# Benchtop automated cell processor

**Who needs it, and why**
- Hospital clean rooms and makers of cell therapies.
- Staff now carry patient cells between several machines. One bench machine should spin, wash, magnetically sort, heat or cool, and view them inside a closed, single-use tubing set.

**What it must do**
- Spin 400 mL at 350 times gravity or more. The single-use chamber belongs to this project; every run takes a new one.
- Move at least 350 mL/min, either way.
- Shut 24 points of the set independently, and all of them when power fails.
- Hold labelled cells in a column, then release them without anyone touching it. Allow for 300 N of magnetic pull.
- Hold the chamber at 10 to 37 °C.
- Show a 10 micron cell at least 20 pixels wide.
- Catch a whole chamber's spill.

**What it must fit**
- Tubing 4.1 mm outside, 3.0 mm inside; column body 20 mm.
- Mains 230 V through an IEC C14 inlet, 800 W at most; gas lines of 6 mm.
- A bench area of 1,200 x 750 mm with all covers open, under a shelf at 1,250 mm.
- 80 kg at most, without bags.

**Handling**
- Seven hanging bags of 3 kg each, six of them adjustable in height.
- Room at the front for 5 kg of bags.
- Covers take a 50 N push.
- Surfaces are wiped down daily.

**Safety**
- IEC 61010-1 and 61010-2-020. Nobody can reach the spinning chamber.

**Business**
- 400 machines a year for five years.
- Build cost under €20,000, with tools written off over the five years.

The designer's answer:

## Spinning 400 mL on a bench

**1. A flat chamber.** A bore of 120 mm and a height of 36 mm hold π × 60² × 36 = 407 mL; draft, a bevel round the floor and the parts inside leave about 400. At 2,500 rpm the wall sees 262² × 0.060 / 9.81 = 420 times gravity. An 80 mm bore would need 80 mm of height and 2,800 rpm for 350 times gravity, with the liquid further above the bearings. Flat wins.

**2. Direct drive.** A belt would allow a lower stack, but it sheds dust and pulls sideways on the bearings. A 50 mm frameless motor therefore sits on the shaft, with an indexed encoder below, which times the flash and camera.
- Liquid and rotating parts weigh about 0.8 kg. Even with all of it at 62 mm, inertia is 0.0031 kg m², and a ten-second run-up takes 0.08 N m. The motor gives 0.54 N m, which leaves room for seals and air.
- An imbalance of 10 g at 60 mm pulls 41 N. It loads the upper bearing with about 82 N, little for a 6002.

**3. One floating unit.** Drive, well, microscope, thermal block and camera arm are bolted together and stand on four rubber isolators. Camera and cells then move together. Only soft foam joins the unit to the housing.

**4. Spills run inward.** A rubber kerb lips against the inside of the shut cover and drips into the well. Below its rim the well holds 410 mL around the coupling and lens tower. The drive's neck stands in that liquid, so it has an O-ring and a lip seal.

## Keeping 24 valves in line

**5. A steel frame under a plastic skin.** A load-bearing moulding would save parts, but its shrinkage would move the valves. Valves and pump motor therefore sit on a 6 mm aluminium carrier, on three folded steel uprights and a 5 mm tray. The ABS housing is tied at the pump. The furthest valve is 398 mm away; a 0.3% stray in shrinkage is 1.19 mm, which uses up the 1.2 mm of play. Ten degrees of warming add about 0.2 mm, as ABS grows more than aluminium, so the housing's holes must be wider, with collars and seals to match.

The panel leans back 24 degrees. A flat one would let spills pool round the valves; an upright one is harder to see into from above.

**6. Springs shut, solenoids open.** Small gearmotors would hold without current, but would also stay open in a power cut. Each valve has a spring of 18 N shut and 28 N open, against a solenoid that pulls 35 N at the full 3.4 mm. The hard stop leaves 0.8 mm for two tube walls of 1.1 mm together. One coil pulls in at a time; holding all 24 takes 24 × 1.5 = 36 W.

## Moving liquid and magnet

**7. A three-roller tube pump.** Only the tube touches the liquid. At 1.15 mL a turn, 350 rpm gives 402 mL/min. The track shuts the tube over 123 degrees, more than the 120 between rollers.

Its springs give 39 N together at full travel. Two rollers 60 degrees off the springs' line then press 78 N in all. If a fifth of that is drag, the torque is 78 × 0.2 × 0.03 = 0.47 N m. The motor gives 1.2 N m at this speed.

**8. The magnet moves, the column stays.** Moving the column would drag its tubing. An electromagnet would heat the cells. Two neodymium blocks on a steel yoke run back 80 mm on two rails, until their front is 55 mm behind the column's axis.

A Tr12 x 3 screw at about 35% efficiency needs 300 × 3 / (2π × 0.35) = 409 N mm; the gearmotor gives 600. At 400 rpm the trip takes 4 s. The screw locks itself, so there is no brake.

## Heat, sight and guarding

**9. Thermoelectric heating and cooling.** A water circuit would add a pump, a tank and joints that can leak. Two modules work on an aluminium block round the chamber. Their 200 W warms a 0.12 K/W heat sink by 24 K, before the heat they pump. A duct takes the air out at the rear.

**10. A view through the floor.** A 4.1x objective and 1.4 micron pixels show a 10 micron cell as 10 × 4.1 / 1.4 = 29 pixels.

**11. A locked cover.** A sprung bolt passes through the cover's steel tongue and holds 500 N. The door and bolt contacts lie in series before the drive's safe torque off; the bolt's coil gets current only at standstill. After a power cut, a cord under the tray draws the bolt. A bare end would let a hand free the cover at any speed, so a cap with two M3 screws shuts it in. A 50 N push on the open cover's far corner, 188 mm from the hinge, puts 470 N on the 6 mm stop pin, 20 mm from it, or 17 MPa in shear. That pin runs in the steel tray, not in plastic.

**12. Bags on poles.** Six 12 mm poles carry clamps that slide; a fixed hook on a side pole takes the seventh bag. On the six, the bag hangs 49 mm from its 6 mm hook's stem: 30 × 49 / 21.2 = 69 MPa, well under stainless steel's yield.

## Making 400 a year

- **Housing:** moulded ABS, 4.2 mm thick, with draft, then drilled and painted. An allowance of €200,000 for the tool is €100 a machine over 2,000. Folded metal would add seams to clean.
- **Tray, uprights, rear cover, liner:** laser-cut and, except for the flat rear cover, bent. This needs no dedicated tools and serves the cost aim.
- **Carrier, pump body, thermal block, the magnet's bed, carriage and yoke:** milled, because bores and seats must be true to each other.
- **Well, shaft, coupling, valve heads:** turned, then milled.
- **Chamber cup, lid, stem and channel cover:** moulded clear polycarbonate, welded and bonded, since each run uses one.
- **Gaskets:** die-cut foam. Jackets are moulded foam.
- **Bought:** motors, drives, solenoids, rails, lock, cameras, computer, supplies and sensors.

## Leads and hoses

- Boards stand upright on one plate, with their sockets toward the rear cover and clear of leaks.
- Mains cores keep 6 mm or more from low-voltage leads. A sloping shield roofs the larger supply.
- Leads leave the floating unit in loose bends; two slack straps earth it.
- The drain hose passes through the tray to a clamp. Mixed gas runs from the rear manifold to a Luer port on the panel.

## Building and servicing it

1. Fit feet, supplies, gas unit, uprights and boards to the tray; cap the cover's release cord from below.
2. Lay in the cover's stop arm; add the drive, then the well with its microscope and thermal unit.
3. Build the magnet unit in a guarded jig and bolt it down.
4. Run the magnet back, then bolt on the carrier with its valves, sensors and pump motor.
5. With the magnet still back, slide the housing on along the valves' axes.
6. Fit pump head, magnet cover, kerb, chamber and chamber cover.
7. Add screen, poles and side holder; plug in the boards; close the rear.

For service, six screws free the rear cover and give access to every board.

## Check against the brief

- **400 mL:** to be tested; the chamber holds about that when brim-full, with no reserve. If it falls short, the cup must be taller.
- **350 times gravity:** met; 420.
- **350 mL/min:** met by calculation; 402.
- **24 points, shut without power:** the count is met; tightness at 18 N is to be tested.
- **Column:** the 20 mm body fits eyes of 20.5 mm, and the drive covers 300 N. Release of cells is to be tested.
- **10 to 37 °C:** to be tested.
- **10 micron cell:** met; 29 pixels.
- **Spill:** the well's volume is met only on a level bench; 410 mL, with little to spare. Half a degree of tilt costs about 10 mL, so the well must be deeper. The kerb's seal is to be tested.
- **Tubing, inlet, gas lines:** met; 4.1 mm tubing snaps through 3.4 mm throats into 4.6 mm beds, the inlet is a C14, and push-in fittings take 6 mm lines.
- **Bench and shelf:** met; 1,013 x 560 mm with covers open and the mains cord's bend included, 1,091 mm with hooks and feet fully raised.
- **Mass:** met; 70 kg.
- **Power:** to be tested. With the spindle at its rated 180 W, drives, valves and computing take 442 W and the thermal side 216 W; at an assumed 88% supply efficiency that is about 750 W. A ten-second run-up stays within the spindle's 180 W.
- **Hanging bags:** seven places, six of them adjustable, are met. Hook stress is low; the thumb screws' grip is to be tested.
- **5 kg at the front; 50 N on covers; daily wiping:** to be tested. Room for 5 kg isn't met inside the tub: up to the deck, 417 x 96 x 89 mm is 3.6 L, against about 5 L. The tub must grow, unless the buyer lets bags stand above it; that is still to be asked.
- **IEC standards, and no reach to the spinning chamber:** no reach isn't met yet, as the cord under the tray frees the cover at any speed. Reaching its end takes a tool, for two screws of ten turns each, but it must also take longer than the chamber's run-down without power. Both times are to be measured before release; the model has nothing yet that enforces the wait. If the cap can come off first, it needs a delaying device. The rest is to be tested; the locked cover serves both.
- **Build cost:** not costed; a priced parts list, with every tool spread over 2,000 machines, is due before release. Bent sheet, catalogue drives and the shared housing tool serve it.

Still open: there is no emergency-stop button; the risk assessment under IEC 61010-1 must show that none is needed, or one must join the stop circuit. After a power cut the set must be sealed and cut off, and a cord under the tray frees the cover; undoing its cap and waiting until the chamber has stopped delay the rescue of the cells. Whether the buyer can live with that delay hasn't been answered. The housing's play leaves no reserve for extra shrinkage until its holes are widened.

design.py (build123d, millimetres) builds the pieces and their assembly, and ends with product, the parts list, where each made piece names the folder of its shop programs. Its other words: bodies: what moves as one, the first standing still; joins: how the copies of a body hold; joints: a tree, each at 0 in the pose drawn; stops: copies that meet at the end of a range; couples: gears, screws, belts and cables; followers: pushed along until they touch; springs: their two ends; cables: drawn only; order: each copy with the way it comes from, and how far; show: about six seconds of the product at work; pushed: stays until it is moved on; carries: the load of its use; yearly: how many are made in a year; spec: the ratings, loads, sizes and flows of such a product; drives: what moves each axis; tools: tool points with their payload; unit: two parts of one bought reducer or screw. Part 1 of 5:

FILE: design.py
"""Benchtop closed-system cell processor: centrifuge, pump, magnet, microscope and 24 pinch valves on one frame."""

import math
from functools import cache
from itertools import pairwise

from build123d import *


# ---------------------------------------------------------------- housing
WIDTH, DEPTH, HEIGHT = 735, 400, 474
SKIRT_Z, DECK_Z, SHOULDER_Z = 60, 182, 387
DECK_DEPTH, STEP_X, CORNER_R, EDGE_R = 122, 487, 100, 6
LEAN = 24  # of the valve panel, back from upright
WALL, DRAFT = 4.2, 0.6
SHUT_OFF = 3.5  # degrees from the pull, where a mould's halves shut on each other
X, Y, Z = Vector(1, 0, 0), Vector(0, 1, 0), Vector(0, 0, 1)
OUT = Vector(0, -math.cos(math.radians(LEAN)), math.sin(math.radians(LEAN)))
PANEL = Plane((0, DECK_DEPTH, DECK_Z), x_dir=X, z_dir=OUT)  # x across, y up the slope, z out of the panel
ON_PANEL = PANEL.location


def panel(u, v, h=0):
    return PANEL.from_local_coords((u, v, h))


def panel_y(z, behind=0):
    return DECK_DEPTH + (z - DECK_Z) * math.tan(math.radians(LEAN)) + behind / math.cos(math.radians(LEAN))


def polar(r, angle, z=0):
    return Vector(r * math.cos(math.radians(angle)), r * math.sin(math.radians(angle)), z)


def grid(xs, ys, zs):
    return [Vector(x, y, z) for x in xs for y in ys for z in zs]


def moved(place, points):
    return [(place * Pos(p)).position for p in points]


# ---------------------------------------------------------------- what stands on the panel (across, up the slope)
VALVE_PITCH, TOP_ROW, HEAD_D = 40.5, 287, 26
VALVE_SPOTS = [(25 + VALVE_PITCH * k, TOP_ROW) for k in range(8)] + [
    (369, TOP_ROW), (428, TOP_ROW), (46, 206), (109, 206), (369, 206), (504, 193), (504, 139), (283, 77),
    (322, 62), (361, 47), (422, 82), (483, 82), (422, 24), (483, 24), (576, 24), (656, 24)]
UPRIGHT_VALVES = [*range(1, 14), 16, 17, 18]  # their tubes run up and down, the others' across
VALVE_SEATS = [Pos(*spot) * Rot(0, 0, 90 * (k in UPRIGHT_VALVES)) for k, spot in enumerate(VALVE_SPOTS, 1)]
VALVES = [ON_PANEL * seat for seat in VALVE_SEATS]
SENSOR_SPOTS = [Pos(309, 229), Pos(428, 229), Pos(81, 160), Pos(238, 55) * Rot(0, 0, 90)]
SENSOR_L, SENSOR_W, SENSOR_H = 26, 22, 14
GAS_PORT_SPOT, PUMP_SPOT = Pos(170, 247), Pos(278, 148)
CARRIER_FRONT, CARRIER_BACK = -12, -18
SEAL_T, SEAL_GAP, SEAL_W, GAS_PORT_D = 2.5, 1.8, 5, 8  # foam, squeezed 28% between the carrier and the housing's collars
PANEL_PLAY = 1.2  # round all that passes the panel; the housing is tied at the pump, and its shrinkage may stray 0.3%
SEALED = {"Valve seal": ([Pos(*s) for s in VALVE_SPOTS], (HEAD_D, HEAD_D, HEAD_D / 2)), "Sensor seal": (SENSOR_SPOTS, (SENSOR_L, SENSOR_W, 2)),
          "Port seal": ([GAS_PORT_SPOT], (GAS_PORT_D, GAS_PORT_D, GAS_PORT_D / 2))}  # places; length, width and corner of what passes
SENSOR_HOLES = [p for spot in SENSOR_SPOTS for p in moved(spot, grid((-8, 8), [0], [CARRIER_BACK]))]
BOSSES, BOSS_HOLE, BOSS_WASHER_T = [(22, 246), (140, 246), (150, 150), (535, 165), (535, 30), (616, 14), (698, 14)], 7, 1.6

# ---------------------------------------------------------------- pinch valve, for tubing of 4.1 x 3
HEAD_H, ANVIL = 22, 15
TUBE_BED, TUBE_Z, THROAT = 4.6, 12.6, 3.4  # the tube snaps through the throat into a bed over the plunger's middle
COVE_R, COVE_DEPTH, COVE_Z = 3, 1.2, ANVIL - THROAT / 2  # the ring round the head leads it in
SHUT_GAP, VALVE_STROKE, NOSE_R, NOSE_FLANK = 0.8, 3.4, 1.6, 30
SPIGOT_L, SPIGOT_W, COLLAR_TOP, SPRING_SEAT, WIPER_Z = 23, 20, 3, -13, 5.5
VALVE_SPRING = dict(wire=1.0, outer=10.5, active_coils=4, free_length=20, fitted_length=14)  # 18 N shut, 28 N open
COIL_D, COIL_END, ROD_END = 30, -68, 4
COLLAR_FLATS = 12.4  # across the ends of the plunger's collar: the gate's stub stays 0.8 from the head

# ---------------------------------------------------------------- frame
TRAY_T, TRAY_TOP, TRAY_BACK, SHEET = 5, 68, 397, 2
FEET = [(x, y) for x in (74, 706) for y in (30, 366)]
FOOT_STUD_TOP, WELD_NUT_PILOT = 82, 10.5  # each foot screws 7 down or 20 up in its weld nut, and is locked from below
FLANGE, FLANGE_HOLE = 22, 14  # width, and where its holes lie, from the outside of the web
REAR_TAB = 24  # the flanges for the rear cover are short, so that the board plate passes between them
UPRIGHT_X, END_X, UPRIGHT_TOP, END_TOP, UPRIGHT_BACK = (206, 444), 727, 440, 382, 395.5
FOOT_YS, REAR_ZS, END_REAR_ZS, CARRIER_VS, END_CARRIER_VS = (180, 320), (140, 424), (150, 350), (82, 140, 250), (30, 185)
KNEE_V, END_KNEE_V = 40, 14  # where a web's front edge meets the slope; the cover's lock stands before the left one
NUT_XS = [x + FLANGE_HOLE for x in UPRIGHT_X]
END_NUT_X = END_X - FLANGE_HOLE
FOOT_HOLES = grid(NUT_XS + [END_NUT_X], FOOT_YS, [TRAY_TOP])
REAR_HOLES = grid(NUT_XS, [UPRIGHT_BACK], REAR_ZS) + grid([END_NUT_X], [UPRIGHT_BACK], END_REAR_ZS)
CARRIER_HOLES = grid(NUT_XS, CARRIER_VS, [CARRIER_FRONT]) + grid([END_NUT_X], END_CARRIER_VS, [CARRIER_FRONT])
BOARD_PLATE_Y, BOARD_PLATE_ZS, BOARD_PLATE_SCREW_ZS, STANDOFF = 345, (128, 438), (172, 385), 10
BEAM_YS, BEAM_ZS, BEAM_SCREW_YS = (296, 336), (371, SHOULDER_Z - WALL), (304, 328)
BEAM_SCREW_Z = sum(BEAM_ZS) / 2
REAR_T, REAR_FANS, FAN, FAN_HOLES = SHEET, [(50, 330), (135, 330)], 80, 71.5
PRESSURE_PORTS = [(70, 400), (120, 400)]

# ---------------------------------------------------------------- bag compartment
TUB_XS, TUB_YS, LIP_Z, RIM_XS, RIM_BACK, APRON_Z = (302, 721), (5, 103), 139, (295, 727), 110, 124
TUB_FLOOR, LINER_T = 92, 1

# ---------------------------------------------------------------- pump, about the rotor's axis
PUMP = ON_PANEL * PUMP_SPOT
PUMP_XS, PUMP_W, PUMP_H, PUMP_FLOOR = (-41, 79), 84, 30, 6
RACE_R, ROLLER_D, OCCLUSION, ROLLER_ZS = 30, 14, 0.7, (12, 24)  # the tube's two walls are 1.1; 1.15 mL a turn
ROTOR_D, ROTOR_TURN = 54, 25
ROLLER_SPOTS = [polar(RACE_R - OCCLUSION - ROLLER_D / 2, 180 + 120 * k) for k in range(3)]
CATCH_X, CATCH_D = 61, 22
PUMP_SCREWS, PUMP_WASHER_T = [Vector(-28, 0, 2), *grid((45, CATCH_X), (-19, 19), [2])], 1
PUMP_END_R, PUMP_POCKET_X, CHANNEL_YS = 8, 35, (25, 32)
PUMP_GASKET, PUMP_GASKET_AT = (107, 71, 2), Pos(sum(PUMP_XS) / 2, 0)  # its opening; it lies in a groove, round all the panel's holes
NEMA23_HOLES, NEMA23_PILOT = grid((-23.57, 23.57), (-23.57, 23.57), [CARRIER_BACK]), 38.1
PUMP_MOTOR_L, PUMP_DRIVE_L = 76, 30  # the motor carries its encoder and its drive at the back
PUMP_MOTOR_END = CARRIER_BACK - PUMP_MOTOR_L - PUMP_DRIVE_L
TRACK_XS, TRACK_W, TRACK_GIVE, TRACK_GUIDES, TRACK_SPRING_YS = (-36, -10), 72, 1.5, grid([-19], (-30.5, 30.5), [0]), (-28.5, 28.5)
TRACK_SPRING = dict(wire=0.8, outer=6, active_coils=6, free_length=15, fitted_length=12)  # 13 N each
TRACK_SPRING_Z, TRACK_POCKET_X = 15, -38
TRACK_RUN_IN = 8  # the race is rounded off at both ends; 123 degrees of it still shut the tube
LID_HINGE_X, LID_HINGE_Z, LID_UNDER, LID_T, LID_END, LID_BOW_R, LID_SWING = -37, 25, PUMP_H + 0.2, 4, 94, 96, 100
LID_PIN_D, LID_PIN_L, LID_PLAY = 4, 10, 0.5
LID_OVER = math.radians(LID_SWING - 90)
LID_HEEL = ((LID_UNDER - LID_HINGE_Z) * math.cos(LID_OVER) - (LID_HINGE_X - PUMP_XS[0])) / math.sin(LID_OVER)

# ---------------------------------------------------------------- centrifuge, about the spindle
# Drive, well, microscope, thermal block and arm are one rigid unit, which floats on four isolators and meets the housing only through soft foam.
SPINDLE = Pos(101, 102)
COVER_R, COVER_T, COVER_ZS, COVER_GAP = 94, 3, (184, 291), 1.5
NOTCH_XS, NOTCH_W, NOTCH_DEPTH = (-66, -50, -10.5, 10.5), 5, 5  # for the heat exchange cartridge's two tubes and the chamber's two
WELL_R, WELL_OUT, WELL_UNDER, WELL_FLOOR, WELL_RIM, NICHE_V = 74, 82, 144, 149, 176, 102  # the well holds 410 mL, a whole chamber
HINGE_SPOT, HINGE_D, HINGE_TOP_D, COVER_SWING, BUMPER_SPOT = Vector(-87.5, 11, 0), 10, 7, 90, Pos(193, 70)
HINGE_FLATS, JOURNAL_D, STOP_ARM_TURN, STOP_ARM_T, STOP_PIN_R, STOP_PIN_D = 7, 6.9, 45, 10, 20, 6  # the pin of an arm on the post stops the open cover
CATCH_R, CATCH_BALL, CATCH_SEAT, CATCH_LEAD, CATCH_FACE = 32, 8, 6, 1, 0.5  # a ball in the arm draws the cover to either end with 6 N at its rim
COVER_SIDE = Plane((COVER_R, 0, COVER_ZS[0]), x_dir=Y, z_dir=polar(1, 1).X * X + polar(1, 1).Y * Z)  # its right wall, which has 1 degree of draft
KERB_TOP, KERB_GRIP, KERB_DRIP_Z, KERB_LEG_V, KERB_LEG_H, HEEL_R = 188, 0.3, 178, 44, 4.5, 10
# The cover's tongue enters a closed slot of the lock, behind the panel; the bolt goes through its eye and on into the slot's roof
BOLT_SPOT, BOLT_D, BOLT_STROKE, LOCK_XS, LOCK_HALF, LOCK_ZS, LOCK_HEAD_X, LOCK_TOP = Vector(107, 44, 0), 5, 10, (-9, 31), 8, (125, 175), 12, 199
TONGUE_W, TONGUE_T, TONGUE_Z, TONGUE_YS, TONGUE_SWAY = 10, 2.5, 191, (1, 21), 3  # on its arc it moves so far to the right
TONGUE_SCREWS, TONGUE_PLATE_W, TONGUE_PLATE_T = grid((5, 17), [17], [0]), 8, 3  # on the cover's side
TONGUE_SPOT, TONGUE_WINDOW = Pos(SPINDLE.position.X + BOLT_SPOT.X + TONGUE_SWAY / 2, 12.2), (16, 7, 2)  # in the panel
TONGUE_SEAL, TONGUE_SEAL_W, TONGUE_SEAL_AT = (10.5, 1.3, 0.5), 7, TONGUE_SPOT * Pos(-0.8, 1.4, -WALL - SEAL_T)  # slit foam behind it wipes the tongue
LOCK_AT, LOCK_PLATE_X, LOCK_SCREW_ZS = SPINDLE * Pos(BOLT_SPOT), UPRIGHT_X[0] + SHEET, (145, 165)
LOCK_HOLES, LOCK_PLATE_HOLES = grid((10, 24), [LOCK_HALF], LOCK_SCREW_ZS), grid([LOCK_PLATE_X], [170], LOCK_SCREW_ZS)
RELEASE_SPOT = LOCK_AT.position + X * 24  # without power, a cord under the tray draws the bolt; a screwed cap shuts in its end
RELEASE_CAP_T, RELEASE_CAP_H = 3, 25
RELEASE_CAP_HOLES = grid([RELEASE_SPOT.X], (RELEASE_SPOT.Y - 15.5, RELEASE_SPOT.Y + 15.5), [0])
ISOLATOR_H, FOOT_PLATE_TOP, STATOR_ZS = 15, 93, (102, 125)
FOOT_PLATE_Z = TRAY_TOP + ISOLATOR_H
NECK_D, NECK_ZS, NECK_RING_Z, SPINDLE_BEARING_ZS = 40, (134, 157), 151.5, (87, 140)  # the drive's neck centres the well, and an O-ring seals it
ISOLATORS, WELL_PILLARS = ([polar(r, 45 + 90 * k) for k in range(4)] for r in (71, 54))
PILLAR_D, JACKET_T, JACKET_GRIP = 14, 6, 0.96  # the foam closes round what passes it
MOTOR_HOLES = [polar(28.5, 45 + 90 * k) for k in range(4)]
ENCODER_HOLES, IMBALANCE_SPOT = grid([0], (-18, 18), [0]), Vector(45, -18)
BLOCK_HOLES = [polar((WELL_R + WELL_OUT) / 2, a) for a in (65, 115)]
EARTH_POST_H, WELL_EARTH, PLATE_EARTH = 8, polar((WELL_R + WELL_OUT) / 2, 45, WELL_UNDER), Vector(34, 53, FOOT_PLATE_TOP)
DRAIN_SPOT, WELL_SENSORS = polar(60, 265), [polar(48, 0), polar(48, 180)]  # the chamber's thermometer and the leak sensor
SCOPE_TURN, LENS_X, WINDOW_D, WINDOW_TOP = Rot(0, 0, 90), 48, 18, 172  # the microscope stands under the arm, whose lamp lights it
SCOPE, LENS_SPOT = SPINDLE * SCOPE_TURN, polar(LENS_X, 90)
FOCUS_RODS, FOCUS_X, FOCUS_BASE_ZS, LENS_CARRIER_ZS, FOCUS_TRAVEL = grid([LENS_X], (-17, 17), [0]), 73, (102, 108), (121, 135), 2
CAMERA_HOLES, CAMERA_H = [Vector(-9, 9), Vector(9, -9)], 10
OBJECTIVE_H, FOCUS_NUT_Z, M3_WASHER_T = 28.5, LENS_CARRIER_ZS[0] + 4, 0.5
FOCUS_HOLES, HOME_SPOT, HOME_H = [Vector(FOCUS_X - 8, -8), Vector(FOCUS_X + 8, 8)], Vector(72, 17), 7
BLOCK_HALF, BLOCK_BACK, BLOCK_TOP, SLOT_XS, SLOT_ZS, SLOT_Y = 86, 90, 284, (-65, -55), (180, 245), 62
SLOT_FOOT_X, SLOT_FOOT_Y, PEG_HOLES = -38, 66, grid((-33, 33), [WELL_R], [233])  # the cartridge's tubes turn in here; its pegs
PEG_SPOT_D, PEG_SPOT_Y = 8, 68.5  # spot faces in the round wall, on which the drill starts
SINK_Y, SINK_Z, SINK_H, SINK_BASE, FIN_H = 100, 219, 84, 6, 54
PELTIER, PELTIER_T, PELTIER_XS = 40, 4, (-22, 22)
SINK_HOLES, PROBE_SPOT = grid((-51, 51), [0], (SINK_Z - 25, SINK_Z + 25)), Vector(70, BLOCK_BACK, 240)
THERMOSTAT_SPOT, THERMOSTAT_H = Vector(49, SINK_BASE, 0), 10  # on the heat sink's base
ARM_ZS, FORK_W, LAYER_CAMERA_Y, FLASH_Y = (260, 272), 9, 50, 34
ARM_HOLES, ARM_CABLE = grid((-9, 9), [BLOCK_BACK], [sum(ARM_ZS) / 2]), Vector(0, BLOCK_BACK, ARM_ZS[1] - 3.7)
TUBE_CLIP_W, TUBE_CLIP_DEPTH, CABLE_GROOVE = 3.8, 4.5, 7

# ---------------------------------------------------------------- single-use chamber: 407 mL, 420 times gravity at 2500 rpm
# It is pushed onto a taper, which centres it; its two lugs run down slots, which drive it both ways, and snap under two sprung balls with 25 N.
CHAMBER_R, CHAMBER_WALL, CHAMBER_UNDER, CHAMBER_FLOOR, CHAMBER_LID, HUB_TOP = 60, 2, 176, 180, 216, 240
SKIRT_R, SKIRT_FOOT, TAPER, LUG_R, LUG_ZS, LUG_W = 22.6, 165, 8, 21, (166, 169), 10
DRIVE_SLOT_R, DRIVE_SLOT_W, DETENT_AT = LUG_R - 0.4, LUG_W + 0.2, Vector(19.3, 0, 170.8)
CUP_PARTING = CHAMBER_LID - 7.5  # the cup is parted and gated below the lid's skirt
CHAMBER_FILLET, RIB_FILLET, RIB_W, RIB_PITCH, RIB_DRAFT = 1, 0.8, 2.4, 11, 0.8
CHAMBER_LIFT = 18  # so far it is raised, to come out from under the arm
PORT_ZS, PORT_D, PORT_L, STEM_ZS, STEM_D = (248, 256), 6.4, 13, (241, 271), 7.6
OUTER_TUBE_D, INNER_TUBE_D, TUBE_WALL, OUTER_TUBE_ZS, INNER_TUBE_ZS = 4, 2.5, 0.3, (213, 246), (183, 254)

# ---------------------------------------------------------------- magnet, about the column's slot
MAGNET = Pos(634, 0)
CHEEKS_W, CHEEKS_H, CHEEKS_Y, CHEEKS_Z, CHEEKS_T, COLUMN_SLOT, SLOT_BACK = 154, 106, 104, 312, 3, 35, 165
CHEEKS_FILLET, HOLDER_CHAMFER = CHEEKS_T / 2, 1  # in the cover's inside corners; the column holder's back edges clear them
CHEEKS = MAGNET * Plane((0, CHEEKS_Y, CHEEKS_Z), x_dir=X, z_dir=-Y).location
HOLDER_SCREW_ZS, COLUMN_Y, PRONG_Y, PRONG_GAP = (304, 336), 141, 110, 15
YOKE_WINDOW_V, MAGNET_GASKET, MAGNET_GASKET_V = 144, (145, 108, 2), 142  # the gasket's opening; the cover's rim presses it all round
YOKE_HALF, YOKE_YS, YOKE_ZS, YOKE_GAP, POLE_GAP, POLE_YS, POLE_H = 69, (110, 176, 208), (270, 350), 41.5, 21.5, (116, 166), 70
MAGNET_TRAVEL, LEAD, SCREW_Z, BED_ZS, RAIL_X, RAIL_YS, BLOCK_Y, BLOCK_L = 80, 3, 244, (205, 215), 48, (188, 338), 226.5, 59
CARRIAGE_Z, CARRIAGE_YS, THRUST_YS = BED_ZS[1] + 16, (182, 200, 246), (285, 323)
MAGNET_PILLARS = grid((-RAIL_X, RAIL_X), (223, 303), [0])
RAIL_HOLE_YS = [RAIL_YS[0] + 15 + 40 * k for k in range(4)]  # MGN15
BLOCK_HOLES_MGN = grid([s * RAIL_X + d for s in (-1, 1) for d in (-12.5, 12.5)], (BLOCK_Y - 12.5, BLOCK_Y + 12.5), [CARRIAGE_Z + 10])
YOKE_HOLES, NUT_HOLES = grid((-30, 30), [192], [0]), grid((-13.5, 13.5), [CARRIAGE_YS[0]], [SCREW_Z])
THRUST_HOLES, RETAINER_HOLES = grid((-12, 12), (294, 308), [0]), grid((-16.5, 16.5), [THRUST_YS[0]], [SCREW_Z])
COUPLING_Y = THRUST_YS[0] + 24
GEARMOTOR_HOLES = grid((-17, 17), [THRUST_YS[1]], (SCREW_Z - 17, SCREW_Z + 17))
BUFFER_D, BUFFER_H, BUFFER_CORE, BUFFER_THREAD, BUFFER_X = 12, 10, 6, 5, 62  # polyurethane sleeves on shoulder screws stop the stalled drive
BUFFER_YS = BLOCK_Y - (BLOCK_L + BUFFER_D) / 2, BLOCK_Y + (BLOCK_L + BUFFER_D) / 2 + MAGNET_TRAVEL
BUFFERS = grid((-BUFFER_X, BUFFER_X), BUFFER_YS, [BED_ZS[1]])
LIMIT_SWITCHES = grid([-12], (CARRIAGE_YS[0] + 8, CARRIAGE_YS[1] + MAGNET_TRAVEL - 8), [BED_ZS[1]])  # their outer ends sense the carriage 2 before its buffers
LIMIT_LEADS = [p + way * 6 for p, way in zip(LIMIT_SWITCHES, (Y, -Y))]
STRAP_W, STRAP_Y, STRAP_TOP = 30, SLOT_BACK + CHEEKS_T, 358
STRAP_HOLES = grid((MAGNET.position.X - 8, MAGNET.position.X + 8), (72, 210), [CARRIER_FRONT])

# ---------------------------------------------------------------- screen, from its lower left corner
SCREEN_LEAN, SCREEN_W, SCREEN_H, SCREEN_D, BEZEL_T, BACK_T = 10, 280, 172, 26, 2.5, 3
SCREEN = Pos(495, 263, 402) * Rot(90 - SCREEN_LEAN, 0, 0)
WINDOW_AT, WINDOW_W, WINDOW_H, BUTTON_AT, LIGHT_SENSOR_AT = (152, 85), 218, 137, (22, 17), (22, 124)
BEZEL_BOSSES = grid((8.5, SCREEN_W - 8.5), (8.5, SCREEN_H - 8.5), [-SCREEN_D])
SCREEN_PORT_VS, SCREEN_PORT_D = (25, 54), 12  # two capped sockets in the left side
POST_W, POST_BACK, POST_TOP, POST_FOOT, POST_CABLE_Y, POST_CABLE_V = 50, 318, 480, 10, 306, 24
POST_X = SCREEN.position.X + SCREEN_W / 2
POST_FACE_HOLES = grid((SCREEN_W / 2 - 16, SCREEN_W / 2 + 16), (15, 65), [-SCREEN_D])
POST_HOLES = grid((POST_X - 16, POST_X + 16), [328], [SHOULDER_Z])

# ---------------------------------------------------------------- poles and hangers
POLE_D, POLE_WALL, POLE_Y, POLE_PITCH, POLE_TOP = 12, 2, 337, 73, 808
POLE_XS = [27 + POLE_PITCH * k for k in range(6)]
RAIL_ZS, RAIL_XS, RAIL_W, POLE_FOOT = (UPRIGHT_TOP, HEIGHT - WALL - SEAL_GAP), (10, 470), 44, 444
POLE_SEAL, POLE_SEAL_W = (POLE_D, POLE_D, POLE_D / 2), 7  # foam round each pole, between the rail and the roof
RAIL_HOLES, RAIL_UNDER_HEAD = grid(NUT_XS, (POLE_Y - 15, POLE_Y + 15), [UPRIGHT_TOP]), 10
CLAMP_H, CLAMP_D, CLAMP_REACH, CLAMP_ARM, THUMB_Z = 46, 20, 18, 14, 23
HOOK_D, HOOK_R, HOOK_DOWN, HOOK_LEG, HOOK_UP, HOOK_TIP, LONG_HOOK, SHORT_HOOK = 6, 10, 130, 34, 95, 14, 295, 170
HOOK_SEAT, PIN_SEAT = HOOK_D + 0.1, HOOK_D - 0.1  # for a bonded rod, and for a grooved pin in acetal
HANGER_SETTINGS = [(678, 0), (678, -8), (670, -10), (678, 15), (476, 0), (760, 0)]  # height and swivel on each pole
HOLDER_SETTINGS = {0: (484, 0), 1: (574, -15), 2: (574, -15), 3: (578, 25), 5: (532, 90)}
HANGERS = [Pos(x, POLE_Y, z) * Rot(0, 0, turn) for x, (z, turn) in zip(POLE_XS, HANGER_SETTINGS)]
HOLDERS = [Pos(POLE_XS[k], POLE_Y, z) * Rot(0, 0, turn) for k, (z, turn) in HOLDER_SETTINGS.items()]
IN_ARM, SHELF_PIN, CLIP_SCREW_AT = Pos(0, -CLAMP_REACH, CLAMP_ARM), 80, Vector(16, 0, -10)

# ---------------------------------------------------------------- side holder and side pole
SIDE_X, SIDE_END, SIDE_YS, SIDE_Z, SIDE_H, CRADLE_XS, CRADLE_D = 743, 921, (283, 305), 180, 74, (793, 884), 44
CRADLE_LINER_H, CRADLE_RECESS, CRADLE_DEPTH = 58, 3, 18
GRIP_RINGS, GRIP_GROOVE_D, GRIP_GROOVE_W = grid(CRADLE_XS, [SIDE_YS[0] + 11], [SIDE_Z]), 48, 3  # soft O-rings hold the reader with 20 N
SIDE_POLE, SIDE_POLE_D, SIDE_POLE_TOP, SOCKET_ZS = Vector(775, 350, 0), 16, 811, (SIDE_Z - 30, SIDE_Z + 30)
COLLAR_D, COLLAR_Z, COLLAR_H = 30, 432, 38
BRACKET_X, BRACKET_BACK, SIDE_SCREW_ZS = SIDE_X - 5, 385, (SIDE_Z - 20, SIDE_Z + 20)
HOLDER_HOLES, SOCKET_HOLES = grid([SIDE_X], [sum(SIDE_YS) / 2], SIDE_SCREW_ZS), grid([SIDE_X], [SIDE_POLE.Y], SIDE_SCREW_ZS)
BRACKET_HOLES = grid([END_X], (320, 375), SIDE_SCREW_ZS)
SIDE_HOOK_RUN, SIDE_HOOK_R, SIDE_HOOK_CURLS, SIDE_HOOK_GRIP, SIDE_HOOK_Z = 62, 11, (170, 80), 2, SIDE_POLE_TOP - 7
READER = Pos(CRADLE_XS[0], SIDE_YS[0], SIDE_Z) * Rot(0, -9, 0)

# ---------------------------------------------------------------- electrics and gas
DRIVE_SUPPLY, THERMAL_SUPPLY, COMPUTER = (Vector(325, 225, TRAY_TOP), (127, 230, 41)), (Vector(110, 280, TRAY_TOP), (130, 86, 43)), (Vector(520, 270, TRAY_TOP), (95, 150, 40))
SHIELD_XS, SHIELD_YS, SHIELD_ZS, SHIELD_FOOT = (253, 397), (105, 346), (121, 126), 14  # a sloping roof over the drive supply; its air passes through the open ends
SHIELD_HOLES = grid((SHIELD_XS[0] - 8, SHIELD_XS[1] + 8), (SHIELD_YS[0] + 30, SHIELD_YS[1] - 30), [TRAY_TOP])
INLET_AT, PORTS_AT = Vector(270, TRAY_BACK, 103), Vector(520, TRAY_BACK, 103)
TRAY_EARTHS = grid((335, 365), [368], [TRAY_TOP]) + [Vector(178, 205, TRAY_TOP)]
CARRIER_EARTH, REAR_EARTH = Vector(400, 135, CARRIER_BACK), Vector(430, UPRIGHT_BACK, 140)
STUD_EARTHS = [*[Pos(p) for p in TRAY_EARTHS], ON_PANEL * Plane(CARRIER_EARTH, x_dir=Y, z_dir=-Z).location, Plane(REAR_EARTH, x_dir=X, z_dir=-Y).location]
LINER_EARTH = Plane((406, 80, TUB_FLOOR - 1), x_dir=-Y, z_dir=-Z).location
POST_EARTHS = [SPINDLE * Plane(spot + way * EARTH_POST_H, x_dir=-Y, z_dir=way).location for spot, way in ((WELL_EARTH, -Z), (PLATE_EARTH, Z))]
EARTHS = [*STUD_EARTHS, LINER_EARTH, *POST_EARTHS]  # z along each stud, the lug toward -x
MAINS_STUD, BOND_STUD, STRAP_STUD, CARRIER_STUD, REAR_STUD, LINER_STUD, WELL_STUD, PLATE_STUD = range(1, len(EARTHS) + 1)
CORD_SOCKET = Vector(-10, -12, 0)  # IEC 60320 C14
PANEL_PART_HOLES = [at + X * dx for at in (INLET_AT, PORTS_AT) for dx in (-30, 30)]
MANIFOLD = Pos(640, TRAY_BACK - TRAY_T, 86)
GAS_XS, GAS_INLET_Z, MANIFOLD_L, MANIFOLD_W, MANIFOLD_H, GALLERY_Z = (-26, 0, 26), 8, 90, 28, 32, 18
MANIFOLD_HOLES = grid((-39, 39), [0], [24])
BOARD_T, BOARD_EDGE = 1.6, 5
BOARD_SIZES = {"Valve board": (100, 70), "Control board": (150, 90), "Motor board": (100, 80), "Thermal board": (100, 80)}
BOARDS = [(name, Plane((x, BOARD_PLATE_Y + STANDOFF, z), x_dir=way, z_dir=Y).location) for name, x, z, way in (  # all face the rear cover
    ("Valve board", 282, 400, -X), ("Valve board", 387, 400, -X), ("Valve board", 403, 291, Z),
    ("Control board", 290, 291, -X), ("Motor board", 387, 179, -X), ("Thermal board", 282, 179, -X))]
V1, V2, V3, CONTROL, MOTOR, THERMAL = range(6)
PLUGS = {  # where the keyed sockets stand on each board
    "Valve board": {"power": (-42, 0), "bus": (43, 0), **{f"valve {k + 1}": (20 * (k % 4) - 30, 29 if k < 4 else -29) for k in range(8)}},
    "Control board": {"lamp": (56, 38), "pressure 1": (42, 38), "pressure 2": (28, 38), "liquid 3": (14, 38), "trigger": (0, 38), "flash": (69, 24), "imbalance": (69, 10),
                      "lock": (69, -8.75), "cover": (69, -24), "liquid 4": (56, -38), "liquid 1": (42, -38), "valve bus": (-16, 38), "servo": (14, -38), "drive bus": (-12, -38),
                      "catch": (-30, -38), "liquid 2": (-44, -38), "power": (-68, -15), "computer": (-69, 10)},
    "Motor board": {"pump": (-4, 33), "bus": (26, 33), "power": (-14, -32), "focus": (26, -33), "home": (43, 0), "magnet": (-43, 18), "limit 1": (-43, 4), "limit 2": (-43, -12)},
    "Thermal board": {"Peltier 1": (42, -14), "Peltier 2": (42, -2), "probe": (43, 16), "thermostat": (-43, 16), "sink fan": (32, 33), "rear fan 1": (21, 33), "rear fan 2": (10, 33), "bus": (-29, 33),
                      "thermometer": (-2, 33), "leak": (-14, 33), "power": (32, -32), "gas 1": (0, -33), "gas 2": (-10, -33), "gas 3": (-20, -33), "flow": (-32, -33)}}
CABLE_WINDOWS, CABLE_WINDOW = [(x, z) for z in (350, 230) for x in (282, 387)], (60, 16)
SERVO_AT, SERVO_H, FUSES_AT, FUSES_H = Vector(143, 357, TRAY_TOP), 26, Vector(410, 366, TRAY_TOP), 30
SERVO_HOLES, FUSES_HOLES = [SERVO_AT + X * dx for dx in (-38, 38)], [FUSES_AT + X * dx for dx in (-26, 26)]
UPRIGHT_PORTS = [((318, 398), 24), ((374, 415), 24), ((353, 92), 24)]  # cables pass here: y and z, diameter
DUCT_AT, DUCT_L = (SPINDLE.position.X, SINK_Z), 106  # it leads the heat sink's air out through the rear cover
DRAIN_CLAMP = Pos(160, 105) * Rot(0, 0, 45)  # it keeps the drain hose shut, until the well is emptied into a waste bag


def box_holes(unit):
    at, (l, w, _) = unit
    return [at + p for p in grid((15 - l / 2, l / 2 - 15), (15 - w / 2, w / 2 - 15), [0])]


def board_holes(name):
    l, w = BOARD_SIZES[name]
    return grid((BOARD_EDGE - l / 2, l / 2 - BOARD_EDGE), (BOARD_EDGE - w / 2, w / 2 - BOARD_EDGE), [0])


def fan_holes(x, y, z):
    return grid((x - FAN_HOLES / 2, x + FAN_HOLES / 2), [y], (z - FAN_HOLES / 2, z + FAN_HOLES / 2))


def level(points, z):
    return [Vector(p.X, p.Y, z) for p in points]


def shifted(points, by):
    return [p + by for p in points]


# ================================================================ features, used inside a BuildPart
UP = (Align.CENTER, Align.CENTER, Align.MIN)
DOWN = (Align.CENTER, Align.CENTER, Align.MAX)
CUT = Mode.SUBTRACT
CLEAR = {2: 2.4, 3: 3.4, 4: 4.5, 5: 5.5, 6: 6.6, 8: 9}
CLINCH_HOLE = {3: 4.2, 4: 5.4, 5: 6.4}
PRESS = 0.03  # holes for dowels are reamed so much under size


def seats(points, way):
    return [Plane(Vector(p), z_dir=way).location for p in points]


def holes(points, way, d, depth):
    """Holes that go in at the points, against way."""
    with Locations(*seats(points, way)):
        Hole(d / 2, depth)


def drilled(points, way, d, depth):
    """Blind holes with the drill's point."""
    holes(points, way, d, depth)
    with Locations(*seats(shifted(points, -way * depth), -way)):
        Cone(d / 2, 0, 0.3 * d, align=UP, mode=CUT)


def lead_ins(points, way, d, size=0.5):
    with Locations(*seats(points, way)):
        Cone(d / 2, d / 2 + size, size, align=DOWN, mode=CUT)


def countersunk(points, way, thread, depth):
    """Clearance holes for ISO 10642."""
    holes(points, way, CLEAR[thread], depth)
    lead_ins(points, way, CLEAR[thread], (2.24 * thread - CLEAR[thread]) / 2)


def rounds(points, way, d, height, mode=Mode.ADD):
    with Locations(*seats(points, way)):
        Cylinder(d / 2, height, align=UP, mode=mode)


def block(xs, ys, zs, mode=Mode.ADD):
    with Locations((min(xs), min(ys), min(zs))):
        Box(*(abs(b - a) for a, b in (xs, ys, zs)), align=Align.MIN, mode=mode)


def outline(plane, points, radius=0):
    """radius rounds all corners; a third number in a point rounds that corner alone."""
    with BuildSketch(plane) as sketch:
        Polygon(*[point[:2] for point in points], align=None)
        if radius:
            fillet(sketch.vertices(), radius)
        for x, y, own in (point for point in points if len(point) == 3):
            fillet(sketch.vertices().sort_by_distance((x, y))[0], own)
    return Sketch([f if f.normal_at().dot(plane.z_dir) > 0 else -f for f in sketch.sketch.faces()])


def pad(xs, ys, zs, radius, mode=Mode.ADD, taper=0):
    """A block with round upright corners."""
    with BuildSketch(Plane.XY.offset(zs[0])) as sketch:
        with Locations((sum(xs) / 2, sum(ys) / 2)):
            RectangleRounded(xs[1] - xs[0], ys[1] - ys[0], radius)
    extrude(sketch.sketch, zs[1] - zs[0], taper=taper, mode=mode)


def turned(*points, mode=Mode.ADD):
    """The profile (radius, z) revolved about z."""
    revolve(outline(Plane.XZ, points), Axis.Z, mode=mode)


def strip(plane, points, t, radius):
    """The section of bent sheet, from its middle line."""
    with BuildSketch(plane) as section:
        with BuildLine():
            FilletPolyline(*points, radius=radius + t / 2)
        trace(line_width=t)
    return section.sketch


def flange(a, b, out, up, t, height):
    """A square bend of radius t that starts on the edge a to b, and the flange beyond it."""
    a, b = Vector(a), Vector(b)
    section = strip(Plane(a, x_dir=out, z_dir=out.cross(up)), [(-t, 0), (1.5 * t, 0), (1.5 * t, height - t / 2)], t, t)
    extrude(section, (b - a).length, dir=b - a)


def is_sharp(part, edge):
    middle = edge.position_at(0.5)
    a, b = [f for f in part.faces() if any(edge.is_same(e) for e in f.edges())]
    return a.normal_at(middle).dot(b.normal_at(middle)) < 0.99


def slant(run, angle=1):
    return run * math.tan(math.radians(angle))


# ================================================================ housing
def flank(x, way):
    """A side wall's plane, with its draft toward the front of the panel."""
    return Plane(panel(x, 0), z_dir=X * way + OUT * slant(1, DRAFT))


@cache
def housing_form(t=0):
    """The housing as a solid; with t, the room inside a wall of that thickness."""
    low, back = SKIRT_Z - t, DEPTH + t
    with BuildPart() as form:
        side = [(t, low), (back, low), (back, HEIGHT - t), (panel_y(HEIGHT - t, t), HEIGHT - t), (panel_y(DECK_Z - t, t), DECK_Z - t), (t, DECK_Z - t)]
        extrude(outline(Plane.YZ.offset(-20), side), WIDTH + 40)
        split(bisect_by=flank(t, -1), keep=Keep.BOTTOM)
        split(bisect_by=flank(WIDTH - t, 1), keep=Keep.BOTTOM)
        with BuildPart(mode=CUT):
            block((STEP_X - 50, 2 * WIDTH), (0, 2 * DEPTH), (SHOULDER_Z - t, 2 * HEIGHT))
            split(bisect_by=flank(STEP_X - t, 1), keep=Keep.TOP)
        fillet([e for e in form.edges() if e.center().Y < t + 0.1 and e.center().X < 20], CORNER_R - t)
        fillet([e for e in form.edges().filter_by(Axis.X) if abs(e.center().Y - panel_y(DECK_Z - t, t)) < 0.1], EDGE_R + t)
        sharp = []
        for edge in form.edges():
            middle = edge.position_at(0.5)
            on_rim = middle.Z < low + 0.1 or middle.Y > back - 0.1
            in_step = abs(middle.Z - SHOULDER_Z + t) < 0.1 and abs(middle.X - STEP_X) < 10
            if not on_rim and not in_step and is_sharp(form.part, edge):
                sharp.append(edge)
        fillet(sharp, EDGE_R - t)
    return form.part


@cache
def niche_opening():
    with BuildPart() as opening:
        rounds([SPINDLE.position + Z * (WELL_RIM - 1)], Z, 2 * WELL_R, 120)
        split(bisect_by=Plane(panel(0, NICHE_V), z_dir=PANEL.y_dir - OUT * slant(1)), keep=Keep.BOTTOM)
    return opening.part


def window(l, w, radius):
    """A drafted opening in the panel."""
    with BuildPart() as opening:
        with BuildSketch(Plane.XY.offset(-1)):
            RectangleRounded(l + 0.2, w + 0.2, radius)
        extrude(amount=WALL + 2, taper=1)
        mirror(about=Plane.XY, mode=Mode.REPLACE)
    return opening.part


def around(size, by):
    """The outline of what passes the panel, so much larger."""
    l, w, radius = size
    with BuildSketch() as sketch:
        if radius < w / 2:
            RectangleRounded(l + 2 * by, w + 2 * by, radius + by)
        else:
            Circle(radius + by)
    return sketch.sketch


def collar(size):
    """Behind the panel, where it presses a seal."""
    with BuildPart() as ring:
        extrude(around(size, SEAL_W - 0.1), -CARRIER_FRONT - SEAL_GAP - WALL + 1, taper=-1)
        extrude(around(size, PANEL_PLAY + 0.4), -CARRIER_FRONT - SEAL_GAP - WALL + 1, taper=1, mode=CUT)
    return ring.part


@cache
def foam_seal(size, width=SEAL_W):
    with BuildPart() as seal:
        extrude(around(size, width), SEAL_T)
        extrude(around(size, 0), SEAL_T, mode=CUT)
    return seal.part


def make_valve_seal():
    return foam_seal(SEALED["Valve seal"][1])


def make_sensor_seal():
    return foam_seal(SEALED["Sensor seal"][1])


def make_port_seal():
    return foam_seal(SEALED["Port seal"][1])


def make_pole_seal():
    return foam_seal(POLE_SEAL, POLE_SEAL_W)


def make_tongue_seal():
    return foam_seal(TONGUE_SEAL, TONGUE_SEAL_W)


def make_pump_gasket():
    return foam_seal(PUMP_GASKET)


def make_magnet_gasket():
    return foam_seal(MAGNET_GASKET)


@cache
def housing_moulding():
    pump_holes = [(p.X, p.Y) for p in moved(PUMP_SPOT, PUMP_SCREWS)]
    with BuildPart() as shell:
        add(housing_form())
        add(housing_form(WALL), mode=CUT)
        with Locations(*[panel_seat(u, v, CARRIER_FRONT) for u, v in BOSSES + pump_holes]):
            Cone(5.6, 5.8, -CARRIER_FRONT - 1, align=UP)
        for spots, size in SEALED.values():
            with Locations(*[ON_PANEL * spot * Pos(0, 0, CARRIER_FRONT + SEAL_GAP) for spot in spots]):
                add(collar(size))
        holes([panel(u, v, CARRIER_FRONT) for u, v in BOSSES], -OUT, 5, 9)
        holes([panel(u, v) for u, v in pump_holes], OUT, CLEAR[4], -CARRIER_FRONT)
        for spots, d in (([Pos(*s) for s in VALVE_SPOTS], HEAD_D + 2 * PANEL_PLAY), ([PUMP_SPOT], 14), ([GAS_PORT_SPOT, PUMP_SPOT * Pos(CATCH_X, 0)], GAS_PORT_D + 2 * PANEL_PLAY)):
            with Locations(*[ON_PANEL * spot * Pos(0, 0, -WALL - 1) for spot in spots]):
                Cone(d / 2 - 0.02, d / 2 + 0.1, WALL + 2, align=UP, mode=CUT)
        with Locations(*[ON_PANEL * spot for spot in SENSOR_SPOTS]):
            add(window(SENSOR_L + 2 * PANEL_PLAY, SENSOR_W + 2 * PANEL_PLAY, 3), mode=CUT)
        with Locations(ON_PANEL * Pos(MAGNET.position.X, YOKE_WINDOW_V)):  # the yoke runs through here
            add(window(2 * YOKE_HALF + 6, 104, 3), mode=CUT)
        with Locations(ON_PANEL * TONGUE_SPOT):
            add(window(*TONGUE_WINDOW), mode=CUT)
        add(niche_opening(), mode=CUT)
        with BuildPart(mode=CUT):
            block((TUB_XS[0] - 10, TUB_XS[1] + 10), (-1, TUB_YS[1] + 1), (LIP_Z - LINER_T, DECK_Z + 1))
            split(bisect_by=flank(TUB_XS[0] - 1, 1), keep=Keep.TOP)
            split(bisect_by=flank(TUB_XS[1] + 0.5, -1), keep=Keep.TOP)
    return shell.part


def panel_seat(u, v, h):
    return ON_PANEL * Pos(u, v, h)


HOUSING_HOLES = [  # drilled after moulding: points, way out, diameter
    (grid(POLE_XS, [POLE_Y], [HEIGHT]), Z, POLE_D + 3),
    (POST_HOLES, Z, 8),
    ([Vector(POST_X, POST_CABLE_Y, SHOULDER_Z)], Z, 10),
    (level(moved(SPINDLE, [HINGE_SPOT]), DECK_Z), Z, HINGE_D + 0.2),
    (shifted(BRACKET_HOLES, X * (BRACKET_X - END_X)), X, 15)]


@cache
def make_housing():
    with BuildPart() as housing:
        add(housing_moulding())
        for points, way, d in HOUSING_HOLES:
            holes(points, way, d, 2 * WALL)
    return housing.part


@cache
def make_label_pocket():
    with BuildPart() as pocket:
        pad((-45, 45), (-25, 25), (0, 1), 3)
    return pocket.part


@cache
def make_liner_tub():
    t, (x0, x1), (y0, y1) = LINER_T, TUB_XS, TUB_YS
    z = TUB_FLOOR + t / 2
    with BuildPart() as tub:
        front = [(0, LIP_Z - t / 2), (y0 + t / 2, LIP_Z - t / 2), (y0 + t / 2, z), (y1 - t / 2, z), (y1 - t / 2, DECK_Z)]
        extrude(strip(Plane.YZ.offset(x0 + 2 * t), front, t, t), x1 - x0 - 4 * t, dir=X)
        for x, out in ((x0 + 2 * t, -X), (x1 - 2 * t, X)):
            flange((x, y0 + 2.5 * t, z), (x, y1 - 2.5 * t, z), out, Z, t, DECK_Z - TUB_FLOOR)
    return tub.part


@cache
def make_liner_rim():
    t = LINER_T
    with BuildPart() as rim:
        middle = [(-t / 2, APRON_Z), (-t / 2, DECK_Z + t / 2), (RIM_BACK, DECK_Z + t / 2)]
        extrude(strip(Plane.YZ.offset(RIM_XS[0]), middle, t, EDGE_R), RIM_XS[1] - RIM_XS[0], dir=X)
        block((TUB_XS[0] + t, TUB_XS[1] - t), (-2 * t, TUB_YS[1] - t), (LIP_Z, DECK_Z + 2 * t), CUT)
    return rim.part


# ================================================================ frame
TRAY_HOLES = [  # points, diameter
    ([Vector(x, y) for x, y in FEET], WELD_NUT_PILOT),
    (FOOT_HOLES + moved(SPINDLE, ISOLATORS), CLEAR[5]),
    (moved(MAGNET, MAGNET_PILLARS), CLEAR[6]),
    (box_holes(DRIVE_SUPPLY) + box_holes(THERMAL_SUPPLY) + box_holes(COMPUTER), CLEAR[4]),
    (moved(SPINDLE, [DRAIN_SPOT]) + [RELEASE_SPOT], 10),
    (moved(SPINDLE, [HINGE_SPOT]), JOURNAL_D + 0.2),
    (moved(SPINDLE * Pos(HINGE_SPOT), [polar(CATCH_R, STOP_ARM_TURN + a) for a in (CATCH_LEAD, -COVER_SWING - CATCH_LEAD)]), CATCH_SEAT),
    (SERVO_HOLES + FUSES_HOLES + SHIELD_HOLES + RELEASE_CAP_HOLES, 3),
    (TRAY_EARTHS, 4)]


def stop_slot(plane, play=0.2):
    """The arc in which the stop pin runs; it has 5 degrees to spare at the shut end."""
    start = STOP_ARM_TURN - COVER_SWING + math.degrees(play / STOP_PIN_R)
    with BuildSketch(plane) as slot:
        with BuildLine(mode=Mode.PRIVATE):
            arc = CenterArc((0, 0), STOP_PIN_R, start, COVER_SWING + 5)
        SlotArc(arc, STOP_PIN_D + 2 * play)
    return slot.sketch


@cache
def make_tray():
    t, z = TRAY_T, TRAY_TOP - TRAY_T / 2
    left, right, front, back = 5.5, WIDTH - 7, 15, TRAY_BACK - 2 * t
    with BuildPart() as tray:
        with BuildSketch(Plane.XY.offset(TRAY_TOP - t)) as plan:
            Polygon((left, front), (right, front), (right, back), (left, back), align=None)
            fillet(plan.vertices().sort_by_distance((0, 0))[0], CORNER_R - 14)
        extrude(amount=t)
        flange((110, front, z), (690, front, z), -Y, Z, t, 26)
        flange((20, back, z), (right - 10, back, z), Y, Z, t, 60)
        for points, d in TRAY_HOLES:
            holes(level(points, TRAY_TOP), Z, d, t)
        extrude(stop_slot(Plane(SPINDLE.position + HINGE_SPOT + Z * TRAY_TOP)), -t, mode=CUT)
        for at, (l, h) in ((INLET_AT, (47, 28)), (PORTS_AT, (44, 24))):
            block((at.X - l / 2, at.X + l / 2), (back, DEPTH), (at.Z - h / 2, at.Z + h / 2), CUT)
        holes(PANEL_PART_HOLES, Y, 3, t)
        holes(moved(MANIFOLD, grid(GAS_XS, [t], [GAS_INLET_Z])), Y, 12, t)
        holes(moved(MANIFOLD, shifted(MANIFOLD_HOLES, Y * t)), Y, CLEAR[4], t)
    return tray.part

def upright_sheet(x, way, top, knee_v, carrier_vs, rear_zs, windows):
    """A web with its outside at x, and flanges toward way for the tray, the carrier and the rear cover."""
    t, fold, middle, nut_x = SHEET, X * way, x + way * SHEET / 2, x + way * FLANGE_HOLE
    low, back, behind = TRAY_TOP + 2 * t, UPRIGHT_BACK - 2 * t, 2 * t - CARRIER_BACK
    knee = panel(0, knee_v, -behind)
    side = [(knee.Y, low), (back, low), (back, top), (panel_y(top, behind), top), (knee.Y, knee.Z)]
    extrude(outline(Plane.YZ.offset(x), side), t, dir=fold)
    flange((middle, FOOT_YS[0] - 20, low), (middle, FOOT_YS[1] + 20, low), -Z, fold, t, FLANGE)
    for z in rear_zs:
        flange((middle, back, z - REAR_TAB / 2), (middle, back, z + REAR_TAB / 2), Y, fold, t, FLANGE)
    flange(panel(middle, carrier_vs[0] - 12, -behind), panel(middle, carrier_vs[-1] + 12, -behind), OUT, fold, t, FLANGE)
    holes(grid([nut_x], FOOT_YS, [TRAY_TOP]), -Z, CLINCH_HOLE[5], t)
    holes(grid([nut_x], [UPRIGHT_BACK], rear_zs), Y, CLINCH_HOLE[4], t)
    holes([panel(nut_x, v, CARRIER_BACK) for v in carrier_vs], OUT, CLINCH_HOLE[5], t)
    holes(grid([x], BEAM_SCREW_YS, [BEAM_SCREW_Z]), -fold, CLEAR[5], t)
    for corners in windows:
        extrude(outline(Plane.YZ.offset(x), corners, 10), t, dir=fold, mode=CUT)


@cache
def make_upright():
    """Drawn at x = 0."""
    t, top = SHEET, UPRIGHT_TOP - 2 * SHEET
    windows = [[(205, 100), (335, 100), (335, 200), (205, 200)], [(210, 220), (335, 220), (335, 355), (270, 355)], [(353, 180), (382, 180), (382, 365), (353, 365)]]
    with BuildPart() as upright:
        upright_sheet(0, 1, top, KNEE_V, CARRIER_VS, REAR_ZS, windows)
        flange((t / 2, POLE_Y - 30, top), (t / 2, POLE_Y + 30, top), Z, X, t, FLANGE)
        holes(grid([FLANGE_HOLE], sorted({p.Y for p in RAIL_HOLES}), [UPRIGHT_TOP]), Z, CLINCH_HOLE[5], t)
        holes(grid([0], [BOARD_PLATE_Y + FLANGE_HOLE], BOARD_PLATE_SCREW_ZS), -X, CLEAR[4], t)
        holes([Vector(0, p.Y, p.Z) for p in LOCK_PLATE_HOLES], -X, CLINCH_HOLE[4], t)
        for (y, z), d in UPRIGHT_PORTS:
            holes([Vector(0, y, z)], -X, d, t)
    return upright.part


@cache
def make_end_upright():
    with BuildPart() as upright:
        upright_sheet(END_X, -1, END_TOP, END_KNEE_V, END_CARRIER_VS, END_REAR_ZS, [[(245, 240), (365, 240), (365, 345), (275, 345)]])
        holes(BRACKET_HOLES, X, CLINCH_HOLE[5], SHEET)
    return upright.part


@cache
def make_board_plate():
    t, y, (z0, z1) = SHEET, BOARD_PLATE_Y, BOARD_PLATE_ZS
    x0, x1 = UPRIGHT_X[0] + t, UPRIGHT_X[1]
    with BuildPart() as plate:
        block((x0 + 2 * t, x1 - 2 * t), (y, y + t), (z0, z1))
        for zs in ((z0, BOARD_PLATE_SCREW_ZS[0] - 15), (BOARD_PLATE_SCREW_ZS[1] + 15, z1)):  # it passes the upright's tabs on the way in
            block((x0, x0 + FLANGE), (y, y + t), zs, CUT)
        for x, out in ((x0, -X), (x1, X)):
            for z in BOARD_PLATE_SCREW_ZS:
                flange(Vector(x, y + t / 2, z - 15) - out * 2 * t, Vector(x, y + t / 2, z + 15) - out * 2 * t, out, Y, t, FLANGE)
            holes(grid([x], [y + FLANGE_HOLE], BOARD_PLATE_SCREW_ZS), out, CLINCH_HOLE[4], t)
        posts = [p for name, at in BOARDS for p in moved(at, board_holes(name))]
        holes([Vector(p.X, y, p.Z) for p in posts], -Y, CLINCH_HOLE[3], t)
        with BuildSketch(Plane.XZ.offset(-y)):
            with Locations(*CABLE_WINDOWS):
                SlotOverall(*CABLE_WINDOW)
        extrude(amount=-t, mode=CUT)
    return plate.part


@cache
def make_drip_shield():
    t, (x0, x1), (y0, y1) = LINER_T, SHIELD_XS, SHIELD_YS
    left, right, foot = x0 + t / 2, x1 - t / 2, TRAY_TOP + t / 2
    middle = [(x0 - SHIELD_FOOT, foot), (left, foot), (left, SHIELD_ZS[0] - t / 2), (right, SHIELD_ZS[1] - t / 2), (right, foot), (x1 + SHIELD_FOOT, foot)]
    with BuildPart() as shield:
        extrude(strip(Plane.XZ.offset(-y0), middle, t, t), y1 - y0, dir=Y)
        holes(SHIELD_HOLES, -Z, CLEAR[3], t)
    return shield.part


@cache
def make_release_cap():
    """Drawn from the tray's underside, about the cord."""
    with BuildPart() as cap:
        pad((-10, 10), (-21, 21), (-RELEASE_CAP_T, 0), 8)
        rounds([Vector()], -Z, 18, RELEASE_CAP_H)
        holes([Vector()], Z, 12, RELEASE_CAP_H - RELEASE_CAP_T)
        holes(shifted(RELEASE_CAP_HOLES, -RELEASE_SPOT), Z, CLEAR[3], RELEASE_CAP_T)
    return cap.part


@cache
def make_rear_cover():
    left, right, low = 3.5, WIDTH - 3.5, 125
    top, shoulder, step = HEIGHT - WALL - 1, SHOULDER_Z - WALL - 1, STEP_X - WALL
    face, outside = Plane.XZ.offset(-UPRIGHT_BACK), UPRIGHT_BACK + REAR_T
    with BuildPart() as cover:
        extrude(outline(face, [(left, low), (right, low), (right, shoulder), (step, shoulder), (step, top), (left, top)], 3), -REAR_T)
        with BuildSketch(face):
            with Locations(*REAR_FANS, DUCT_AT), GridLocations(0, 7, 1, 9):
                SlotOverall(62, 4.5)
            with Locations((340, 165), (590, 180)), GridLocations(80, 8, 2, 6):
                SlotOverall(70, 4)
            with Locations(*PRESSURE_PORTS):
                Circle(4.25)
        extrude(amount=-REAR_T, mode=CUT)
        holes(shifted(REAR_HOLES, Y * REAR_T), Y, CLEAR[4], REAR_T)
        holes([p for x, z in REAR_FANS + [DUCT_AT] for p in fan_holes(x, outside, z)], Y, CLEAR[4], REAR_T)
        holes([REAR_EARTH], -Y, 4, REAR_T)
    return cover.part


@cache
def make_valve_carrier():
    """Drawn on the panel."""
    t, front = CARRIER_FRONT - CARRIER_BACK, CARRIER_FRONT
    round_lock = [(200, 30), (223, 30), (223, 6)]
    plan = [*round_lock, (END_X + 1, 6), (END_X + 1, 217), (STEP_X - 8, 217), (STEP_X - 8, 308), (7, 308), (7, 130), (200, 130)]
    with BuildPart() as carrier:
        extrude(outline(Plane.XY.offset(CARRIER_BACK), plan, 6), t)
        with BuildSketch(Plane.XY.offset(CARRIER_BACK)):
            with Locations(*VALVE_SEATS):
                SlotOverall(SPIGOT_L + 0.2, SPIGOT_W + 0.2)
            with Locations((MAGNET.position.X, YOKE_WINDOW_V)):
                RectangleRounded(2 * YOKE_HALF + 4, 102, 6)
        extrude(amount=t, mode=CUT)
        for points, d in (
                (CARRIER_HOLES, CLEAR[5]), ([Vector(*b) for b in BOSSES], BOSS_HOLE), (SENSOR_HOLES, CLEAR[3]),
                ([s.position for s in SENSOR_SPOTS] + moved(PUMP_SPOT, [X * CATCH_X]), 6), ([GAS_PORT_SPOT.position], 5),
                (moved(PUMP_SPOT, NEMA23_HOLES + PUMP_SCREWS) + STRAP_HOLES + [CARRIER_EARTH], 4), ([PUMP_SPOT.position], NEMA23_PILOT + 0.1)):
            holes(level(points, front), Z, d, t)
        lead_ins([PUMP_SPOT.position + Z * CARRIER_BACK], -Z, NEMA23_PILOT + 0.1)
    return carrier.part


@cache
def make_pole_rail():
    top, sockets = RAIL_ZS[1], grid(POLE_XS, [POLE_Y], [RAIL_ZS[1]])
    with BuildPart() as rail:
        block(RAIL_XS, (POLE_Y - RAIL_W / 2, POLE_Y + RAIL_W / 2), RAIL_ZS)
        holes(sockets, Z, POLE_D + 0.1, top - POLE_FOOT)
        lead_ins(sockets, Z, POLE_D + 0.1)
        holes(sockets[:1] + level(RAIL_HOLES, top), Z, CLEAR[5], top - RAIL_ZS[0])  # only the lamp's socket is open below, for its cable
        holes(level(RAIL_HOLES, top), Z, 9.5, top - RAIL_ZS[0] - RAIL_UNDER_HEAD)
        holes(grid(POLE_XS, [POLE_Y + RAIL_W / 2], [sum(RAIL_ZS) / 2]), Y, 5, RAIL_W / 2)
    return rail.part


@cache
def make_screen_beam():
    xs, (z0, z1) = (UPRIGHT_X[1] + SHEET, END_X - SHEET), BEAM_ZS
    with BuildPart() as beam:
        block(xs, BEAM_YS, BEAM_ZS)
        holes(level(POST_HOLES, z1), Z, 5, z1 - z0)
        holes([Vector(POST_X, POST_CABLE_Y, z1)], Z, 10, z1 - z0)
        for x, way in zip(xs, (-X, X)):
            holes(grid([x], BEAM_SCREW_YS, [BEAM_SCREW_Z]), way, 5, 14)
    return beam.part


def pillar(d, length, thread, depth):
    """A round bar, tapped at both ends."""
    r, bore, c = d / 2, thread / 2, 0.4
    with BuildPart() as bar:
        turned((bore, 0), (r - c, 0), (r, c), (r, length - c), (r - c, length), (bore, length), (bore, length - depth), (0, length - depth), (0, depth), (bore, depth))
    return bar.part


@cache
def make_well_pillar():
    return pillar(PILLAR_D, WELL_UNDER - FOOT_PLATE_TOP, 5, 13)


@cache
def make_magnet_pillar():
    return pillar(20, BED_ZS[0] - TRAY_TOP, 6, 15)


@cache
def make_focus_rod():
    return pillar(6, WELL_UNDER - FOCUS_BASE_ZS[1], 3, 8)


@cache
def make_side_spacer():
    r, bore, length = 6, CLEAR[5] / 2, BRACKET_X - END_X
    with BuildPart() as spacer:
        turned((bore, 0), (r - 0.4, 0), (r, 0.4), (r, length - 0.4), (r - 0.4, length), (bore, length))
    return spacer.part


# ================================================================ pinch valve, along z from the panel's face
@cache
def make_valve_head():
    r, foot, thread_end = HEAD_D / 2, CARRIER_FRONT - 4, -5
    with BuildPart() as head:
        turned((8, foot), (SPIGOT_L / 2, foot), (SPIGOT_L / 2, CARRIER_FRONT), (r, CARRIER_FRONT), (r, HEAD_H), (2, HEAD_H), (0, HEAD_H - 2),
               (0, ANVIL), (4, ANVIL), (4, WIPER_Z + 1), (5.15, WIPER_Z + 1), (5.15, WIPER_Z - 1), (4, WIPER_Z - 1), (4, COLLAR_TOP + 0.4),
               (4.4, COLLAR_TOP), (6, COLLAR_TOP), (6, thread_end), (8, thread_end))
        fillet(head.edges().group_by(Axis.Z)[-1].sort_by(SortBy.LENGTH)[-1], 3)
        with BuildSketch(Plane.XY.offset(foot)):  # the oblong spigot clocks the head in the carrier
            Circle(r)
            SlotOverall(SPIGOT_L - 0.2, SPIGOT_W, mode=CUT)
        extrude(amount=CARRIER_FRONT - foot, mode=CUT)
        with BuildSketch(Plane.XY.offset(thread_end)):  # the oblong pocket keeps the nose across the tube
            SlotOverall(14, 12)
        extrude(amount=COLLAR_TOP - thread_end, mode=CUT)
        with Locations((0, 0, COVE_Z)):
            Torus(r + COVE_R - COVE_DEPTH, COVE_R, mode=CUT)
        holes([Vector(r, 0, TUBE_Z)], X, TUBE_BED, HEAD_D)
        block((-r, r), (0, r), (ANVIL - THROAT, ANVIL), CUT)
    return head.part
